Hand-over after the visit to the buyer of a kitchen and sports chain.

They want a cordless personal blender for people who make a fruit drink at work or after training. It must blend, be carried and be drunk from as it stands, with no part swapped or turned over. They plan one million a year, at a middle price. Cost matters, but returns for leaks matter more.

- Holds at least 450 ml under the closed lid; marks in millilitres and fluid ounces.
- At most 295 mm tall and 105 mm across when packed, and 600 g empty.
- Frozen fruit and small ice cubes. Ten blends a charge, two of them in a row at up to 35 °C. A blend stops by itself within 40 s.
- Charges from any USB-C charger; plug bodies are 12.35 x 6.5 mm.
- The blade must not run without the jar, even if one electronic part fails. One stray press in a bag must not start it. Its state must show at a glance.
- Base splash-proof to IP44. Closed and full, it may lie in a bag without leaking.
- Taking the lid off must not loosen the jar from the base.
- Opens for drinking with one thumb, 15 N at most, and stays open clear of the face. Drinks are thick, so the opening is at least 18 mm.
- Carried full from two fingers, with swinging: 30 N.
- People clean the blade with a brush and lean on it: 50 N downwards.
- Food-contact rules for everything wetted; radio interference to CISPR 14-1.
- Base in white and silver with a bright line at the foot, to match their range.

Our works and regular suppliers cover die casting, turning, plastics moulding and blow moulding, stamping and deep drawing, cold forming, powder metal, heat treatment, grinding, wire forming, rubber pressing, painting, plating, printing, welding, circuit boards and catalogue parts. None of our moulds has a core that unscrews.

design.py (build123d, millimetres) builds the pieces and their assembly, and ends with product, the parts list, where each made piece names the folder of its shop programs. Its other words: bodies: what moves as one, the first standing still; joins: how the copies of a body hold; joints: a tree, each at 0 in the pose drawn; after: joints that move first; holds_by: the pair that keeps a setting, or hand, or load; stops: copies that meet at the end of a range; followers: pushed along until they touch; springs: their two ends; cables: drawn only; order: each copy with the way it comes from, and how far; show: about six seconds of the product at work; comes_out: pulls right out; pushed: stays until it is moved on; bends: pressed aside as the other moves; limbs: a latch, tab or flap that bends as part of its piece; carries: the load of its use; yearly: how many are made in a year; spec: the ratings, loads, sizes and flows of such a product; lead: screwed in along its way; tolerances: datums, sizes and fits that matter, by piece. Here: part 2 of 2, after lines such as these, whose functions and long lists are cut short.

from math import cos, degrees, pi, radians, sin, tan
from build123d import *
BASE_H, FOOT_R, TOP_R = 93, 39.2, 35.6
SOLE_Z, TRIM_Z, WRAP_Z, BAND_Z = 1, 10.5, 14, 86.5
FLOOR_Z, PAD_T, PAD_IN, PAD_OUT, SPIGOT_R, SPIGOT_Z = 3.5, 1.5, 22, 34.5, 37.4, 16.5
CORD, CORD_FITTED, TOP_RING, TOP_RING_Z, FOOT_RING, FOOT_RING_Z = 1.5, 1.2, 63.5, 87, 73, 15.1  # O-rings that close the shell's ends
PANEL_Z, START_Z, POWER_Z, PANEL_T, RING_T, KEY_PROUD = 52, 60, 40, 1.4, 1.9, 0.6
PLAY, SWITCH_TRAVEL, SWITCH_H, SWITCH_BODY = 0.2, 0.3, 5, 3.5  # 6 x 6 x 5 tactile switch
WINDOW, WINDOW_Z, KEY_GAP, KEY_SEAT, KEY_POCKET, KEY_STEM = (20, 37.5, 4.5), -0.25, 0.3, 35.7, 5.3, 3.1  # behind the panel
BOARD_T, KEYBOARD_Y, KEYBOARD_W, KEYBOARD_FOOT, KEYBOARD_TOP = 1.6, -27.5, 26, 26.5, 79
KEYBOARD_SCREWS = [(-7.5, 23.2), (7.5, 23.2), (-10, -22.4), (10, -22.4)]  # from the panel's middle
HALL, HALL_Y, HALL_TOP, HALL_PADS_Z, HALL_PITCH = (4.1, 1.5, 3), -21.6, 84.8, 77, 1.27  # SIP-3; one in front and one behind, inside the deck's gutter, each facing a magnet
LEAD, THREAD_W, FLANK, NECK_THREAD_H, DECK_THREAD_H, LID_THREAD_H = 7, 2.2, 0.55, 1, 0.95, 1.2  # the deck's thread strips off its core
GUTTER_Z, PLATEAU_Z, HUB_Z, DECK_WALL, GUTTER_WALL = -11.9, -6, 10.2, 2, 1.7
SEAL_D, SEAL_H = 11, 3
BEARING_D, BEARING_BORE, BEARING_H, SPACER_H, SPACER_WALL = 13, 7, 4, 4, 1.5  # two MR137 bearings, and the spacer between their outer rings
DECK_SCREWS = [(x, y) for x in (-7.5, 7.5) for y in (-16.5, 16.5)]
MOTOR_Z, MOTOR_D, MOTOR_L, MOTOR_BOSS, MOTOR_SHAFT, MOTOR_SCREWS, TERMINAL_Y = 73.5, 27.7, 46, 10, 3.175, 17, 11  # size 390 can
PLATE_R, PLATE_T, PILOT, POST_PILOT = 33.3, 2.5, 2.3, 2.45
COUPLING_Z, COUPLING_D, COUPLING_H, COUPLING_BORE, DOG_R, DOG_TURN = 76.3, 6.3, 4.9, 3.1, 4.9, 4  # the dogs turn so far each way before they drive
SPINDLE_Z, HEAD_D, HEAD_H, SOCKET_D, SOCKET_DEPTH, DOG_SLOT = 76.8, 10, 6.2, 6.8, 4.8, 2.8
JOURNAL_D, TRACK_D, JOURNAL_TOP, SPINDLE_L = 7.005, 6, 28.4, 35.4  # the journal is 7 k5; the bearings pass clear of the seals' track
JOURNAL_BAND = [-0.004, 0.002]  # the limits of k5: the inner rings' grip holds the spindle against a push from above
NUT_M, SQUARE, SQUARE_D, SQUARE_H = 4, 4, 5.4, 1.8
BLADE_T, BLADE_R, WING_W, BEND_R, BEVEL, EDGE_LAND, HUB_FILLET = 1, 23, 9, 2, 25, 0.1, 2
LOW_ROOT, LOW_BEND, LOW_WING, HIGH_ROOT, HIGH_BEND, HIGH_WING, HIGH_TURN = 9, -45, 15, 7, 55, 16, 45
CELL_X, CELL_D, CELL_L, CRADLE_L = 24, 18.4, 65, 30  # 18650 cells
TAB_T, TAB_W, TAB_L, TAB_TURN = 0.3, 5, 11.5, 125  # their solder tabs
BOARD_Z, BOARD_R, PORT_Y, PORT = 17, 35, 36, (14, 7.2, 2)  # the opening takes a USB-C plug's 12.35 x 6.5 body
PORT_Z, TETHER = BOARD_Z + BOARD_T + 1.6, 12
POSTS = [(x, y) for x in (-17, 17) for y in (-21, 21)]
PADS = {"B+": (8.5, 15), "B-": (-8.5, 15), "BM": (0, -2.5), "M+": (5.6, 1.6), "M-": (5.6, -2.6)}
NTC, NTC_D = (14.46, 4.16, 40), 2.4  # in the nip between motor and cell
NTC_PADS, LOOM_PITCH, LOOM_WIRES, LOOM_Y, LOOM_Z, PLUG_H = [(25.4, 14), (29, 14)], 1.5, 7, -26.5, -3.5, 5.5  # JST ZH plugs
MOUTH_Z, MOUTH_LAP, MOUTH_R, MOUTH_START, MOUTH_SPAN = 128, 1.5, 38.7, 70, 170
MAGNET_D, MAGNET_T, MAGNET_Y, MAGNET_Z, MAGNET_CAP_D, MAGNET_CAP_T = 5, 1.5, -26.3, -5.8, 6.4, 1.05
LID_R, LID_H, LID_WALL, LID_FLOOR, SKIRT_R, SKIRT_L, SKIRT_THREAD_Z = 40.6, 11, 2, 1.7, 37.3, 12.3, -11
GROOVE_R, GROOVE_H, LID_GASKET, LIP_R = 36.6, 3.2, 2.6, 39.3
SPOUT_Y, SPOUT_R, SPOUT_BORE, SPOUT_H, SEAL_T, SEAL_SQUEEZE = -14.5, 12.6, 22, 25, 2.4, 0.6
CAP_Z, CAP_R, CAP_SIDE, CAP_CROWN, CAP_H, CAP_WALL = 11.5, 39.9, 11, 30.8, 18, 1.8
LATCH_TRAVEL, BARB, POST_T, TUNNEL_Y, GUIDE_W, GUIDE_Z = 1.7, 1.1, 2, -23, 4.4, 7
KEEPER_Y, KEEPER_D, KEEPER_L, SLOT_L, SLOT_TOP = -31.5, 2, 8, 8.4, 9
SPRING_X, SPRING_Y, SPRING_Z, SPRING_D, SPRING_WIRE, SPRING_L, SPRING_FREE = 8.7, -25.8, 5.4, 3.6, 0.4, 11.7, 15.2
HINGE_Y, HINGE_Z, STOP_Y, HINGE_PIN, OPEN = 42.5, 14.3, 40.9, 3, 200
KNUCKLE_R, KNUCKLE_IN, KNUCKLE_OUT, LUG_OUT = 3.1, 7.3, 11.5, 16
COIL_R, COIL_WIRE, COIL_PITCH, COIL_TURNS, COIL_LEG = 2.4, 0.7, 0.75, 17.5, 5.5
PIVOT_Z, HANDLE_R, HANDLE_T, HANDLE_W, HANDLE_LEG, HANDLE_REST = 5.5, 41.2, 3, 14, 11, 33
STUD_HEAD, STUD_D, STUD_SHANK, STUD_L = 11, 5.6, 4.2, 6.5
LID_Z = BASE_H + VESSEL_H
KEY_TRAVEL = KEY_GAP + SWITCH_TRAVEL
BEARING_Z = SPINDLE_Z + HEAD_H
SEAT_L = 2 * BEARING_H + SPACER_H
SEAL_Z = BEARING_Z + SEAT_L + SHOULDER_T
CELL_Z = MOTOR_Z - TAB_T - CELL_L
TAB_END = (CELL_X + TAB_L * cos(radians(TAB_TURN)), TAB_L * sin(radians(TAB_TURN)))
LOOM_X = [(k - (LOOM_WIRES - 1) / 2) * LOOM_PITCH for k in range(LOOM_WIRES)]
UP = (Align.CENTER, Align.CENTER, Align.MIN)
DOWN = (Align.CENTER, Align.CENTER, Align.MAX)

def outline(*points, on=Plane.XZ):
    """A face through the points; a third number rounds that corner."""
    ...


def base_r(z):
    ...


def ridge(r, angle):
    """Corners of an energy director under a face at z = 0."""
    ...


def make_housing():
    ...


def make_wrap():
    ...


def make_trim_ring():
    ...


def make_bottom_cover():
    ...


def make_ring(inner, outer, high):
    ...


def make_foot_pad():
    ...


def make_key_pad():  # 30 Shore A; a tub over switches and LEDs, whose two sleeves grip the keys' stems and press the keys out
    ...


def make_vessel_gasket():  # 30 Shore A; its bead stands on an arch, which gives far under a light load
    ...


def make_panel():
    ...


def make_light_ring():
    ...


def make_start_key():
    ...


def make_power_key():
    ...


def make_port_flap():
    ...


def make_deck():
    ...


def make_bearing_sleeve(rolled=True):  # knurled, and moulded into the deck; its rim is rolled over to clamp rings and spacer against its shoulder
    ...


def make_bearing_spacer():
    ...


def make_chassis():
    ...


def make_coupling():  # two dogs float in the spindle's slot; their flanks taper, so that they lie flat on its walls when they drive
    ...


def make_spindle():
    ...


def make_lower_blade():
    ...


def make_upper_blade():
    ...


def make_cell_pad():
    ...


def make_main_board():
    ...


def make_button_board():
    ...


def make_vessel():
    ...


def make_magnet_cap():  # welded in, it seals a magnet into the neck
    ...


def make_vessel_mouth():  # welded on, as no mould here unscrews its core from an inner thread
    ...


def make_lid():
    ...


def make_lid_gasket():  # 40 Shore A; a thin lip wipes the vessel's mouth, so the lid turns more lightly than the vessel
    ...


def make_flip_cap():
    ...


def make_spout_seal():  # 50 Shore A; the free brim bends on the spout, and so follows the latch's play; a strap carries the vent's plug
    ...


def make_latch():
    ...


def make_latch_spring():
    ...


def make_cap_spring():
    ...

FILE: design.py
def make_handle():
    r, w = HANDLE_R + HANDLE_T / 2, HANDLE_W / 2
    half = [(HANDLE_R + HANDLE_T, 0), (HANDLE_R + HANDLE_T - 0.12, w, 0.8), (HANDLE_R + 0.12, w, 0.8), (HANDLE_R, 0)]
    with BuildPart() as handle:
        with BuildLine():
            Line((r, 0), (r, HANDLE_LEG))
            CenterArc((0, HANDLE_LEG), r, 0, 180)
            Line((-r, HANDLE_LEG), (-r, 0))
        sweep(outline(*half, *[(p[0], -p[1], p[2]) for p in half[2:0:-1]]))
        eye = revolve(outline(*half), Axis.X, 180, mode=Mode.PRIVATE)
        add([eye, eye.mirror(Plane.YZ)])
        Cylinder(STUD_D / 2 + PLAY, 3 * r, rotation=(0, 90, 0), mode=Mode.SUBTRACT)
    return handle.part

def make_handle_stud():
    head = HANDLE_T + 2 * PLAY
    with BuildPart() as stud:
        revolve(outline((1.05, -STUD_L), (STUD_SHANK / 2 - 0.08, -STUD_L), (STUD_SHANK / 2, 0), *ridge((STUD_SHANK + STUD_D) / 4, 60),
                        (STUD_D / 2, 0), (STUD_D / 2, head), (STUD_HEAD / 2, head), (STUD_HEAD / 2 - 0.1, head + 1.2, 0.8),
                        (2.5, head + 1.6, 8), (0, head + 1.6), (0, head - 0.2), (0.9, head - 0.2)), Axis.Z)
    return stud.part


def make_turned(*points):
    with BuildPart() as part:
        revolve(outline(*points), Axis.Z)
    return part.part


def make_screw(d, length, head, high):
    with BuildPart() as screw:
        revolve(outline((0, -length), (d / 4, -length), (d / 2, d / 2 - length), (d / 2, 0), (head / 2, 0), (head / 2, high, high / 2), (0, high)), Axis.Z)
        with Locations((0, 0, high)), PolarLocations(0, 2, angular_range=180):
            Box(d, d / 5, high / 2, align=DOWN, mode=Mode.SUBTRACT)
    return screw.part


def make_pin(d, length):
    return make_turned((0, 0), (0.4 * d, 0), (d / 2, d / 10), (d / 2, length - d / 10), (0.4 * d, length), (0, length))


def make_dome_nut():
    with BuildPart() as nut:
        with BuildSketch():
            RegularPolygon(3.5, 6, major_radius=False)
        extrude(amount=3.2)
        revolve(outline((0, 0), (3.3, 0), (3.3, 8, 3.2), (0, 8)), Axis.Z)
        Cylinder(NUT_M / 2, 4.8, align=UP, mode=Mode.SUBTRACT)
    return nut.part


def make_motor():
    r, boss, bore = MOTOR_D / 2, MOTOR_BOSS / 2, MOTOR_SHAFT / 2 + 0.03
    with BuildPart() as motor:
        revolve(outline((bore, PLATE_T), (boss, PLATE_T), (boss, 0), (r, 0, 1), (r, -MOTOR_L), (boss, -MOTOR_L), (boss, -MOTOR_L - 3), (bore, -MOTOR_L - 3)), Axis.Z)
        with GridLocations(MOTOR_SCREWS, 0, 2, 1):
            Cylinder(1.5, 5, align=DOWN, mode=Mode.SUBTRACT)
        with Locations((0, 0, -MOTOR_L)), GridLocations(0, 2 * TERMINAL_Y, 1, 2):
            Box(2.8, 0.5, 4, align=DOWN)
    return motor.part


def make_cell():
    r, shoulder = CELL_D / 2, CELL_L - 1.2
    with BuildPart() as cell:
        revolve(outline((0, 0), (r, 0, 0.5), (r, shoulder, 0.5), (3.3, shoulder), (3.3, CELL_L), (0, CELL_L)), Axis.Z)
        with Locations([(TAB_L / 2, 0, z) for z in (-TAB_T, CELL_L)]):
            Box(TAB_L + 4, TAB_W, TAB_T, align=UP)
    return cell.part


def make_hall_switch():
    bend, end = HALL_PADS_Z - HALL_TOP, KEYBOARD_Y - 0.6 - HALL_Y
    with BuildPart() as hall:
        Box(*HALL, align=DOWN)
        with GridLocations(HALL_PITCH, 0, 3, 1):
            Box(0.5, 0.5, 0.25 - bend, align=DOWN)
            with Locations((0, end / 2, bend)):
                Box(0.5, -end, 0.5)
    return hall.part


def make_switch():
    with BuildPart() as switch:
        Box(6, 6, SWITCH_BODY, align=UP)
        with Locations((0, 0, 2 - SWITCH_TRAVEL)):
            Cylinder(1.8, SWITCH_BODY, align=UP, mode=Mode.SUBTRACT)
    return switch.part


if __name__ == "__main__":
    seal = make_turned((SEAL_D / 2, 0), (SEAL_D / 2, SEAL_H), (4.6, SEAL_H), (4.6, 1), (4, 1), (3.6, 2.6), (2.85, 2.6), (2.85, 2), (3.4, 0))
    plunger, switch, magnet, magnet_cap = make_pin(3.5, SWITCH_H - 2), make_switch(), Cylinder(MAGNET_D / 2, MAGNET_T, align=UP), make_magnet_cap()
    deck_screw, cover_screw = make_screw(2.9, 9.5, 5.5, 2.4), make_screw(2.9, 13, 5.5, 2.4)
    motor_screw, board_screw = make_screw(3, 6, 5.6, 2.4), make_screw(2.2, 6.5, 4.2, 1.8)
    cell, stud, latch_spring, hall_switch = make_cell(), make_handle_stud(), make_latch_spring(), make_hall_switch()
    outer_ring, inner_ring = make_ring(5.6, BEARING_D / 2, BEARING_H), make_ring(BEARING_BORE / 2, 4.5, BEARING_H)
    lid, blades, forward, flip = Pos(0, 0, LID_Z), SPINDLE_Z + JOURNAL_TOP, Rot(90, 0, 0), Rot(180, 0, 0)
    assembly = Compound(children=[
        Pos(0, 0, 0) * make_bottom_cover(),  # Bottom cover-1
        Pos(0, 0, 0) * make_foot_pad(),  # Foot pad-1
        Pos(0, 0, TRIM_Z) * make_trim_ring(),  # Trim ring-1
        Pos(0, 0, FOOT_RING_Z) * Torus((FOOT_RING + CORD) / 2, CORD / 2),  # Foot O-ring-1
        Pos(0, 0, TOP_RING_Z) * Torus((TOP_RING + CORD) / 2, CORD / 2),  # Deck O-ring-1
        Pos(0, 0, WRAP_Z) * make_wrap(),  # Wrap-1
        Pos(0, 0, WRAP_Z) * make_housing(),  # Housing-1
        Pos(0, 0, PANEL_Z) * make_panel(),  # Panel-1
        Pos(0, 0, START_Z) * make_light_ring(),  # Light ring-1
        Pos(0, 0, START_Z) * make_start_key(),  # Start key-1
        Pos(0, 0, POWER_Z) * make_power_key(),  # Power key-1
        Pos(0, KEYBOARD_Y + BOARD_T, PANEL_Z) * forward * make_button_board(),  # Button board-1
        *[Pos(0, KEYBOARD_Y, z) * forward * switch for z in (START_Z, POWER_Z)],  # Switch
        *[Pos(0, KEYBOARD_Y - 2, z) * forward * plunger for z in (START_Z, POWER_Z)],  # Switch plunger
        *[Rot(0, 0, a) * Pos(0, HALL_Y, HALL_TOP) * hall_switch for a in (0, 180)],  # Hall switch
        Pos(0, KEYBOARD_Y, PANEL_Z + WINDOW_Z) * forward * make_key_pad(),  # Key pad-1
        *[Pos(x, KEYBOARD_Y + BOARD_T, PANEL_Z + z) * Rot(-90, 0, 0) * board_screw for x, z in KEYBOARD_SCREWS],  # Board screw
        Pos(0, 0, PORT_Z) * make_port_flap(),  # Port flap-1
        Pos(0, 0, BASE_H) * make_deck(),  # Deck-1
        *[Pos(0, 0, SEAL_Z + k * SEAL_H) * seal for k in (1, 0)],  # Shaft seal
        Pos(0, 0, BEARING_Z) * make_bearing_sleeve(),  # Bearing sleeve-1
        *[Pos(0, 0, BEARING_Z + z) * outer_ring for z in (0, BEARING_H + SPACER_H)],  # Bearing outer ring
        *[Pos(0, 0, BEARING_Z + z) * inner_ring for z in (0, BEARING_H + SPACER_H)],  # Bearing inner ring
        Pos(0, 0, BEARING_Z + BEARING_H) * make_bearing_spacer(),  # Bearing spacer-1
        Pos(0, 0, MOTOR_Z) * make_chassis(),  # Chassis-1
        *[Pos(x, y, MOTOR_Z) * flip * deck_screw for x, y in DECK_SCREWS],  # Deck screw
        Pos(0, 0, MOTOR_Z) * make_motor(),  # Motor-1
        Pos(0, 0, MOTOR_Z - MOTOR_L - 3) * make_pin(MOTOR_SHAFT, COUPLING_Z + COUPLING_H - MOTOR_Z + MOTOR_L + 3),  # Motor shaft-1
        Pos(0, 0, COUPLING_Z) * make_coupling(),  # Coupling-1
        *[Pos(side * MOTOR_SCREWS / 2, 0, MOTOR_Z + PLATE_T) * motor_screw for side in (-1, 1)],  # Motor screw
        Pos(0, 0, SPINDLE_Z) * make_spindle(),  # Spindle-1
        Pos(0, 0, blades) * make_lower_blade(),  # Lower blade-1
        Pos(0, 0, blades + BLADE_T) * Rot(0, 0, HIGH_TURN) * make_upper_blade(),  # Upper blade-1
        Pos(0, 0, blades + 2 * BLADE_T) * make_ring(2.15, 4.5, 0.8),  # Washer-1
        Pos(0, 0, blades + 2 * BLADE_T + 0.8) * make_dome_nut(),  # Dome nut-1
        Pos(0, 0, BOARD_Z) * make_main_board(),  # Main board-1
        Pos(CELL_X, 0, CELL_Z) * Rot(0, 0, TAB_TURN) * cell,  # Cell-1
        Pos(-CELL_X, 0, CELL_Z + CELL_L) * Rot(0, 0, 180 - TAB_TURN) * flip * cell,  # Cell-2
        Pos(*NTC) * make_pin(NTC_D, 5),  # Thermistor-1

        Pos(0, 0, FLOOR_Z) * make_cell_pad(),  # Cell pad-1
        *[Pos(x, y, BOARD_Z - 2.5) * flip * cover_screw for x, y in POSTS],  # Cover screw
        Pos(0, 0, BASE_H + GUTTER_Z) * make_vessel_gasket(),  # Vessel gasket-1
        Pos(0, 0, BASE_H) * make_vessel(),  # Vessel-1
        Pos(0, 0, BASE_H + MOUTH_Z) * make_vessel_mouth(),  # Vessel mouth-1
        *[Rot(0, 0, a) * Pos(0, MAGNET_Y, BASE_H + MAGNET_Z) * forward * magnet for a in (0, 180)],  # Magnet
        *[Rot(0, 0, a) * Pos(0, MAGNET_Y - MAGNET_T, BASE_H + MAGNET_Z) * forward * magnet_cap for a in (0, 180)],  # Magnet cap
        lid * make_lid(),  # Lid-1
        lid * Pos(0, 0, -(GROOVE_H + LID_GASKET) / 2) * make_lid_gasket(),  # Lid gasket-1
        lid * make_latch(),  # Latch-1
        *[lid * Pos(x, SPRING_Y, SPRING_Z) * forward * latch_spring for x in (-SPRING_X, SPRING_X)],  # Latch spring
        lid * Pos(0, KEEPER_Y, LID_H - KEEPER_L) * make_pin(KEEPER_D, KEEPER_L),  # Latch pin-1
        lid * Pos(0, 0, CAP_Z) * make_flip_cap(),  # Flip cap-1
        lid * Pos(0, SPOUT_Y, 0) * make_spout_seal(),  # Spout seal-1
        lid * Pos(-LUG_OUT, HINGE_Y, HINGE_Z) * Rot(0, 90, 0) * make_pin(HINGE_PIN, 2 * LUG_OUT),  # Hinge pin-1
        lid * Pos(-COIL_PITCH * COIL_TURNS / 2, HINGE_Y, HINGE_Z) * Rot(0, 90, 0) * make_cap_spring(),  # Cap spring-1
        lid * Pos(0, 0, PIVOT_Z) * Rot(-HANDLE_REST, 0, 0) * make_handle(),  # Handle-1
        *[lid * Pos(side * (HANDLE_R - PLAY), 0, PIVOT_Z) * Rot(0, side * 90, 0) * stud for side in (-1, 1)],  # Handle stud
    ])


def made(name, material, finish, **more):
    return {name: {"folder": name.lower().replace(" ", "_"), "material": material, "finish": finish, **more}}


def put(*copies, way=(0, 0, -1), travel=30, **more):
    return {"put": list(copies), "from": way, "travel": travel, **more}


def several(name, count):
    return [f"{name}-{k + 1}" for k in range(count)]


def wire(d, colour, *points):
    """A lead inside the base; it leaves its first point and meets its last one heading for the next."""
    points = [Vector(p) for p in points]
    ways = [(points[min(k + 1, len(points) - 1)] - points[max(k - 1, 0)]).normalized() for k in range(len(points))]
    return {"d": d, "finish": f"{colour} rubber", "through": [["base", tuple(p), tuple(w)] for p, w in zip(points, ways)]}


def to_pad(x, y):
    return [(x, y, BOARD_Z + BOARD_T + 2.5), (x, y, BOARD_Z + BOARD_T)]


WHITE, GREY = "#f1f1ef plastic", "#868684 plastic"
MOTOR = "DC motor RS-390 7.4 V 60 W 20000 rpm, knurled shaft, EMI-suppressed (ferrites, 2 x 4.7 nF)"  # its suppressors sit inside its end cap
TOP, FRONT, BACK, RIGHT, LEFT = (0, 0, 1), (0, -1, 0), (0, 1, 0), (1, 0, 0), (-1, 0, 0)
COIL_END, HINGE, UNSCREW = COIL_PITCH * COIL_TURNS / 2, (0, HINGE_Y, LID_Z + HINGE_Z), 275
ON_JOURNAL = [JOURNAL_D / 2, 0, HEAD_H + SEAT_L / 2]
BEARING = "ball bearing MR137ZZ 7x13x4, stainless, radial play MC6"  # both rings are pressed, which takes up about half of the play

product = {
    "name": "Cordless personal blender",
    "yearly": 1000000,
    "pieces": {
        **made("Bottom cover", "ABS", WHITE), **made("Foot pad", "rubber EPDM", "black rubber"),
        **made("Trim ring", "ABS", "chrome"), **made("Wrap", "ABS", "#b4b6b9 paint"), **made("Housing", "ABS", WHITE),
        **made("Panel", "PC", "#737371 plastic"), **made("Light ring", "PC", "translucent #c9a2f0 plastic"),
        **made("Start key", "PC", GREY), **made("Power key", "PC", GREY), **made("Key pad", "silicone", "translucent #f4f4f3 plastic"),
        **made("Button board", "FR4", "green plastic"), **made("Main board", "FR4", "green plastic"),
        **made("Port flap", "silicone", "#b4b6b9 plastic"), **made("Deck", "PP", WHITE), **made("Chassis", "PA6-GF30 V0", "black plastic"),
        **made("Coupling", "sintered steel", "steel"), **made("Bearing spacer", "sintered stainless steel", "stainless steel"),
        **made("Bearing sleeve", "stainless steel 430", "stainless steel", set=True),
        **made("Spindle", "stainless steel 420", "stainless steel",
               threads=[{"male": True, "d": NUT_M, "pitch": 0.7, "from": [0, 0, SPINDLE_L], "to": [0, 0, JOURNAL_TOP + SQUARE_H + 0.7]}]),
        **made("Lower blade", "stainless steel 420", "stainless steel"), **made("Upper blade", "stainless steel 420", "stainless steel"),
        **made("Cell pad", "foam", "black foam"), **made("Vessel gasket", "silicone", "#c8c8c8 plastic"),
        **made("Vessel", "copolyester", "clear"), **made("Vessel mouth", "copolyester", "clear"), **made("Magnet cap", "copolyester", "clear"),
        **made("Lid", "PP", WHITE), **made("Lid gasket", "silicone", "#a5a5a5 plastic"), **made("Latch", "acetal (POM)", WHITE),
        **made("Latch spring", "stainless steel 304", "stainless steel"), **made("Cap spring", "stainless spring steel 301", "stainless steel", flexible=True),
        **made("Flip cap", "PP", "translucent #f4f4f3 plastic"), **made("Spout seal", "silicone", "#c8c8c8 plastic"),
        **made("Handle", "PP", WHITE), **made("Handle stud", "PP", WHITE),
        "Switch": {"bought": "tactile switch 6x6x5 SMD 2.5 N", "finish": "black plastic", "grams": 0.3},
        "Switch plunger": {"bought": "tactile switch 6x6x5 SMD 2.5 N", "finish": "black plastic", "grams": 0.1},
        "Motor": {"bought": MOTOR, "finish": "zinc steel", "grams": 100,
                  "threads": [{"male": False, "d": 3, "pitch": 0.5, "from": [x, 0, 0], "to": [x, 0, -5]} for x in (-MOTOR_SCREWS / 2, MOTOR_SCREWS / 2)]},
        "Motor shaft": {"bought": MOTOR, "finish": "steel"},
        "Shaft seal": {"bought": "rotary shaft seal 6x11x3 FKM, packed with food-grade grease", "material": "rubber FKM", "finish": "brown rubber", "grams": 0.4},
        **{f"Bearing {ring} ring": {"bought": BEARING, "finish": "stainless steel", "grams": 1} for ring in ("outer", "inner")},
        "Deck O-ring": {"bought": f"ORING {TOP_RING}x{CORD}", "material": "silicone"}, "Foot O-ring": {"bought": f"ORING {FOOT_RING}x{CORD}", "material": "silicone"},
        "Hall switch": {"bought": "Hall switch AH1806-P, SIP-3, legs formed", "finish": "black plastic", "grams": 0.1},
        "Cell": {"bought": "Li-ion cell 18650 with solder tabs, 3.7 V 2000 mAh 20 A", "finish": "#7f86d8 plastic", "grams": 45},
        "Thermistor": {"bought": "NTC thermistor 10k, epoxy bead", "finish": "black plastic", "grams": 0.1},
        "Magnet": {"bought": "MAGNET 5x1.5"},  # NdFeB N42H
        "Board screw": {"bought": "TAPPING 2.2x6.5"}, "Deck screw": {"bought": "TAPPING 2.9x9.5"}, "Cover screw": {"bought": "TAPPING 2.9x13"},
        "Motor screw": {"bought": "ISO7045 M3x6"},
        "Washer": {"bought": "ISO7089 M4", "material": "stainless steel 304", "finish": "stainless steel"},
        "Dome nut": {"bought": "DIN1587 M4", "material": "stainless steel 304", "finish": "stainless steel"},
        "Latch pin": {"bought": "grooved pin ISO 8741 2x8", "material": "stainless steel 304", "finish": "stainless steel"},
        "Hinge pin": {"bought": "grooved pin ISO 8745 3x32", "material": "stainless steel 304", "finish": "stainless steel"},  # it swells toward its last end, which bites in a lug
    },
    "bodies": {
        "base": ["Bottom cover-1"],
        "armature": ["Motor shaft-1", "Coupling-1"],
        "spindle": ["Spindle-1", *several("Bearing inner ring", 2), "Lower blade-1", "Upper blade-1", "Washer-1", "Dome nut-1"],
        "start key": ["Start key-1"], "start plunger": ["Switch plunger-1"], "power key": ["Power key-1"], "power plunger": ["Switch plunger-2"],
        "vessel": ["Vessel-1", "Vessel mouth-1", *several("Magnet", 2), *several("Magnet cap", 2)],
        "lid": ["Lid-1", "Lid gasket-1", "Latch pin-1", "Hinge pin-1", "Cap spring-1", *several("Latch spring", 2), *several("Handle stud", 2)],
        "latch": ["Latch-1"], "cap": ["Flip cap-1", "Spout seal-1"], "handle": ["Handle-1"],
    },
    "joins": [
        ["Foot pad-1", "Bottom cover-1", "glue"], ["Cell pad-1", "Bottom cover-1", "glue"], ["Panel-1", "Housing-1", "glue"], ["Light ring-1", "Panel-1", "glue"],
        ["Wrap-1", "Housing-1", "glue"], ["Trim ring-1", "Bottom cover-1", "glue"],  # solvent cement on bare ABS
        ["Coupling-1", "Motor shaft-1", "press"], ["Thermistor-1", "Motor-1", "glue"], ["Hall switch-1", "Button board-1", "solder"],
        ["Hall switch-2", "Chassis-1", "glue"],
        *[join for k in (1, 2) for join in ([f"Bearing inner ring-{k}", "Spindle-1", "press"], [f"Bearing outer ring-{k}", "Bearing sleeve-1", "press"])],
        ["Deck-1", "Bearing sleeve-1", "overmould"], ["Bearing sleeve-1", "Bearing outer ring-1", "stake"],
        ["Latch pin-1", "Lid-1", "press"], ["Hinge pin-1", "Lid-1", "press"], ["Port flap-1", "Wrap-1", "snap"], ["Spout seal-1", "Flip cap-1", "snap"],
        ["Vessel gasket-1", "Deck-1", "press"], ["Lid gasket-1", "Lid-1", "snap"],  # both are stretched on by hand
        *[join for k in (1, 2) for join in ([f"Shaft seal-{k}", "Deck-1", "press"], [f"Switch-{k}", "Button board-1", "solder"])],
        ["Dome nut-1", "Spindle-1", "glue"], ["Motor screw-1", "Motor-1", "glue"], ["Motor screw-2", "Motor-1", "glue"],  # thread locker, food grade on the nut
        ["Vessel mouth-1", "Vessel-1", "weld"],  # ultrasonic, off an unscrewing core that this shop lacks
        *[join for k in (1, 2) for join in ([f"Magnet cap-{k}", "Vessel-1", "weld"], [f"Handle stud-{k}", "Lid-1", "weld"])],  # ultrasonic
    ],
    "joints": [
        {"name": "motor", "type": "hinge", "on": "base", "moves": "armature", "at": [0, 0, MOTOR_Z], "axis": TOP},
        {"name": "blend", "type": "hinge", "on": "base", "moves": "spindle", "at": [0, 0, BEARING_Z], "axis": TOP},
        *[{"name": name, "type": "slide", "on": "base", "moves": body, "at": [0, KEYBOARD_Y - SWITCH_H, z], "axis": BACK, "range": [0, travel]}
          for key, z in (("start", START_Z), ("power", POWER_Z))
          for name, body, travel in ((key, f"{key} key", KEY_TRAVEL), (f"{key} switch", f"{key} plunger", SWITCH_TRAVEL))],
        {"name": "vessel", "type": "screw", "on": "base", "moves": "vessel", "at": [0, 0, BASE_H], "axis": TOP, "pitch": LEAD, "range": [0, UNSCREW], "comes_out": True,
         "holds_by": ["Vessel-1", "Deck-1"]},
        {"name": "lid", "type": "screw", "on": "vessel", "moves": "lid", "at": [0, 0, LID_Z], "axis": TOP, "pitch": LEAD, "range": [0, UNSCREW], "comes_out": True,
         "after": {"handle": 90}},
        {"name": "latch", "type": "slide", "on": "lid", "moves": "latch", "at": [0, KEEPER_Y, LID_Z + SPRING_Z], "axis": BACK, "range": [0, LATCH_TRAVEL]},
        {"name": "flip", "type": "hinge", "on": "lid", "moves": "cap", "at": HINGE, "axis": LEFT, "range": [0, OPEN], "after": {"latch": LATCH_TRAVEL},
         "holds_by": ["Latch-1", "Flip cap-1"]},
        {"name": "handle", "type": "hinge", "on": "lid", "moves": "handle", "at": [0, 0, LID_Z + PIVOT_Z], "axis": RIGHT, "range": [0, 180 + 2 * HANDLE_REST],
         "holds_by": "hand"},
    ],
    "limbs": [{"name": "flap", "of": "Port flap-1", "box": [[-10, 35, -6], [10, 42, TETHER - 5]],
               "at": [0, base_r(PORT_Z + TETHER - 5) + 0.5, PORT_Z + TETHER - 5], "axis": RIGHT, "range": [0, 100]}],
    "followers": [{"joint": "blend", "between": ["Spindle-1", "Coupling-1"], "pushed": True},  # two shafts, each in its own bearings; the dogs float between them
                  {"joint": "start switch", "between": ["Switch plunger-1", "Start key-1"], "toward": -1},
                  {"joint": "power switch", "between": ["Switch plunger-2", "Power key-1"], "toward": -1}],
    "bends": [["Key pad-1", "Start key-1"], ["Key pad-1", "Power key-1"]],
    "stops": [
        {"joint": "start", "at": 0, "between": ["Start key-1", "Light ring-1"]}, {"joint": "start", "at": KEY_TRAVEL, "between": ["Start key-1", "Switch plunger-1"]},
        {"joint": "power", "at": 0, "between": ["Power key-1", "Panel-1"]}, {"joint": "power", "at": KEY_TRAVEL, "between": ["Power key-1", "Switch plunger-2"]},
        *[{"joint": f"{key} switch", "at": SWITCH_TRAVEL, "between": [f"Switch plunger-{k}", f"Switch-{k}"]} for k, key in ((1, "start"), (2, "power"))],
        {"joint": "vessel", "at": 0, "between": ["Vessel-1", "Deck-1"]}, {"joint": "lid", "at": 0, "between": ["Lid-1", "Vessel mouth-1"]},
        {"joint": "latch", "at": 0, "between": ["Latch-1", "Latch pin-1"]}, {"joint": "latch", "at": LATCH_TRAVEL, "between": ["Latch-1", "Lid-1"]},
        {"joint": "flip", "at": OPEN, "between": ["Flip cap-1", "Lid-1"]},
        *[{"joint": "handle", "at": at, "between": ["Handle-1", "Vessel-1"]} for at in (0, 180 + 2 * HANDLE_REST)],
    ],
    "springs": [
        *[{"copy": f"Latch spring-{k + 1}", "from": ["lid", [x, SPRING_Y, LID_Z + SPRING_Z]], "to": ["latch", [x, SPRING_Y - SPRING_L, LID_Z + SPRING_Z]]}
          for k, x in enumerate((-SPRING_X, SPRING_X))],
        {"copy": "Cap spring-1", "from": ["lid", [-COIL_END, HINGE_Y - COIL_LEG, HINGE[2] - COIL_R]],
         "to": ["cap", [COIL_END, HINGE_Y - COIL_LEG, HINGE[2] + COIL_R]]},
    ],
    "cables": [  # each lead is 40 longer than drawn, so that it is soldered or plugged in before the main board goes in
        *[wire(1.8, colour, (s * TAB_END[0], TAB_END[1], MOTOR_Z - TAB_T), (s * TAB_END[0], TAB_END[1], 45), (s * 12, 13.5, 28), *to_pad(*PADS[pad]))
          for s, pad, colour in ((1, "B+", "red"), (-1, "B-", "black"))],
        wire(1.8, "blue", (*TAB_END, CELL_Z), (10, 11, 11), (-10, 11, 11), (-TAB_END[0], TAB_END[1], CELL_Z)),
        wire(1, "white", (*TAB_END, CELL_Z), (9, 4, 12), (*PADS["BM"], BOARD_Z - 2.5), (*PADS["BM"], BOARD_Z)),
        wire(1.8, "red", (0, TERMINAL_Y, MOTOR_Z - MOTOR_L - 3), (4, 10, 24), (6.5, 5, 23.5), *to_pad(*PADS["M+"])),
        wire(1.8, "black", (0, -TERMINAL_Y, MOTOR_Z - MOTOR_L - 3), (4, -10, 24), (6.5, -6.5, 23.5), *to_pad(*PADS["M-"])),
        *[wire(0.7, "black", (NTC[0], NTC[1] + 0.7 * k, NTC[2]), (14.8, 6 + 0.7 * k, 29), (21, 11.5 + k, 24.5), *to_pad(*pad)) for k, pad in enumerate(NTC_PADS)],
        *[wire(0.7, "white", (x, 0.6 - KEYBOARD_Y, HALL_PADS_Z), (x, 30, MOTOR_Z + 1), (x, 29, 60), (x, 24, 30), *to_pad(x, 22))
          for x in (-HALL_PITCH, 0, HALL_PITCH)],  # from the rear Hall switch
        *[wire(0.9, "white", (x, KEYBOARD_Y + BOARD_T, PANEL_Z + LOOM_Z), (x, KEYBOARD_Y + BOARD_T + PLUG_H, PANEL_Z + LOOM_Z), (x, -19, 40), (x, -23, 27),
               (x, LOOM_Y, BOARD_Z + BOARD_T + PLUG_H), (x, LOOM_Y, BOARD_Z + BOARD_T)) for x in LOOM_X],
    ],
    "order": [
        put("Bearing sleeve-1"), put("Deck-1", way=TOP), put("Shaft seal-1"), put("Shaft seal-2"),
        {"group": "spindle", "steps": [put("Spindle-1"), put("Bearing outer ring-1", "Bearing inner ring-1", way=TOP), put("Bearing spacer-1", way=TOP),
                                       put("Bearing outer ring-2", "Bearing inner ring-2", way=TOP)]},
        put("@spindle", travel=40),
        {"group": "buttons", "steps": [put("Button board-1"), put("Switch-1", "Switch plunger-1", way=FRONT), put("Switch-2", "Switch plunger-2", way=FRONT),
                                       put("Hall switch-1", way=BACK), put("Key pad-1", way=FRONT)]},
        {"group": "front", "steps": [
            put("Housing-1"), put("Panel-1", way=FRONT), put("Light ring-1", way=BACK), put("Start key-1", "Power key-1", way=BACK),
            {"put": ["@buttons"], "path": [[0, 15, 0], [0, 0, -70]]}, put(*several("Board screw", 4), way=BACK, travel=10), put("Deck O-ring-1", way=TOP)]},
        put("@front", travel=30),
        {"group": "drive", "steps": [
            put("Motor-1", "Motor shaft-1"), put("Coupling-1", way=TOP), put("Thermistor-1", way=RIGHT), put("Chassis-1", way=TOP, travel=90),
            put(*several("Motor screw", 2), way=TOP), put("Hall switch-2", way=BACK)]},
        put("@drive", travel=90), put(*several("Deck screw", 4), travel=70),
        *[put(copy, way=TOP) for copy in ("Lower blade-1", "Upper blade-1", "Washer-1", "Dome nut-1", "Vessel gasket-1")],
        put("Wrap-1", travel=90), put("Port flap-1", way=BACK), put("Main board-1"), put(*several("Cell", 2), travel=80),
        {"group": "bottom", "steps": [put("Bottom cover-1"), put("Cell pad-1", "Trim ring-1", way=TOP), put("Foot O-ring-1", way=TOP)]},
        put("@bottom"), put(*several("Cover screw", 4)), put("Foot pad-1"),
        {"group": "vessel", "steps": [put("Vessel-1"), put("Vessel mouth-1", way=TOP),
                                      *[put(f"{name}-{k}", way=way) for k, way in ((1, FRONT), (2, BACK)) for name in ("Magnet", "Magnet cap")]]},
        {"put": ["@vessel"], "path": [[0, 0, LEAD * UNSCREW / 360], [0, 0, 35]], "lead": LEAD, "at": [0, 0, BASE_H]},
        {"group": "cap", "steps": [put("Flip cap-1"), put("Spout seal-1")]},
        {"group": "lid", "steps": [
            put("Lid-1"), put("Lid gasket-1"), put(*several("Latch spring", 2), way=FRONT), put("Latch-1", way=FRONT), put("Latch pin-1", way=TOP),
            put("Cap spring-1", way=TOP), put("@cap", way=TOP, aside={"Latch-1": [0, LATCH_TRAVEL, 0]}), put("Hinge pin-1", way=RIGHT)]},
        {"put": ["@lid"], "path": [[0, 0, LEAD * UNSCREW / 360], [0, 0, 30]], "lead": LEAD, "at": [0, 0, LID_Z]},
        put("Handle-1", way=BACK, travel=60), put("Handle stud-1", way=LEFT), put("Handle stud-2", way=RIGHT),
    ],
    "show": [
        {"move": {"power": KEY_TRAVEL}, "seconds": 0.3}, {"move": {"power": 0}, "seconds": 0.2}, {"light": True, "seconds": 0.3},
        {"move": {"start": KEY_TRAVEL}, "seconds": 0.3}, {"move": {"start": 0}, "seconds": 0.2}, {"move": {"motor": 2880}, "seconds": 2.2, "steady": True},
        {"move": {"latch": LATCH_TRAVEL}, "seconds": 0.3}, {"move": {"flip": OPEN}, "seconds": 0.9}, {"move": {"flip": 0}, "seconds": 0.8},
        {"move": {"latch": 0}, "seconds": 0.2}, {"move": {"handle": 90 + HANDLE_REST}, "seconds": 1},
    ],
    "tolerances": {"Spindle": {"datums": [[HEAD_D / 2 - 1, 0, HEAD_H], ON_JOURNAL], "features": [{"at": ON_JOURNAL, "size": JOURNAL_BAND, "ra": 0.4}]}},
    "carries": [{"on": ["Deck-1"], "newtons": 6}],  # a full vessel
    # The base is sealed: a cycle of 30 s warms the motor by 13 K, and the heat leaves by the walls between cycles.
    # Each of the vessel's two switches breaks the motor circuit by itself; timer, lamp codes, the cap on the motor's voltage
    # and the refusal to start above 50 C are firmware
    "spec": {"volts": 7.4, "watts": 60, "run_hours": 0.125, "size": [92, None, 265], "grams": 500, "ip": 44,  # fifteen cycles of 30 s on a charge
             "loads": [{"on": "Handle-1", "newtons": 30, "way": [0, cos(radians(HANDLE_REST)), -sin(radians(HANDLE_REST))]}],
             "flows": [{"of": "water", "bar": 0.05, "in": [0, 0, LID_Z - 40], "out": [0, SPOUT_Y, LID_Z + SPOUT_H - 4], "bore": 20}]},
}
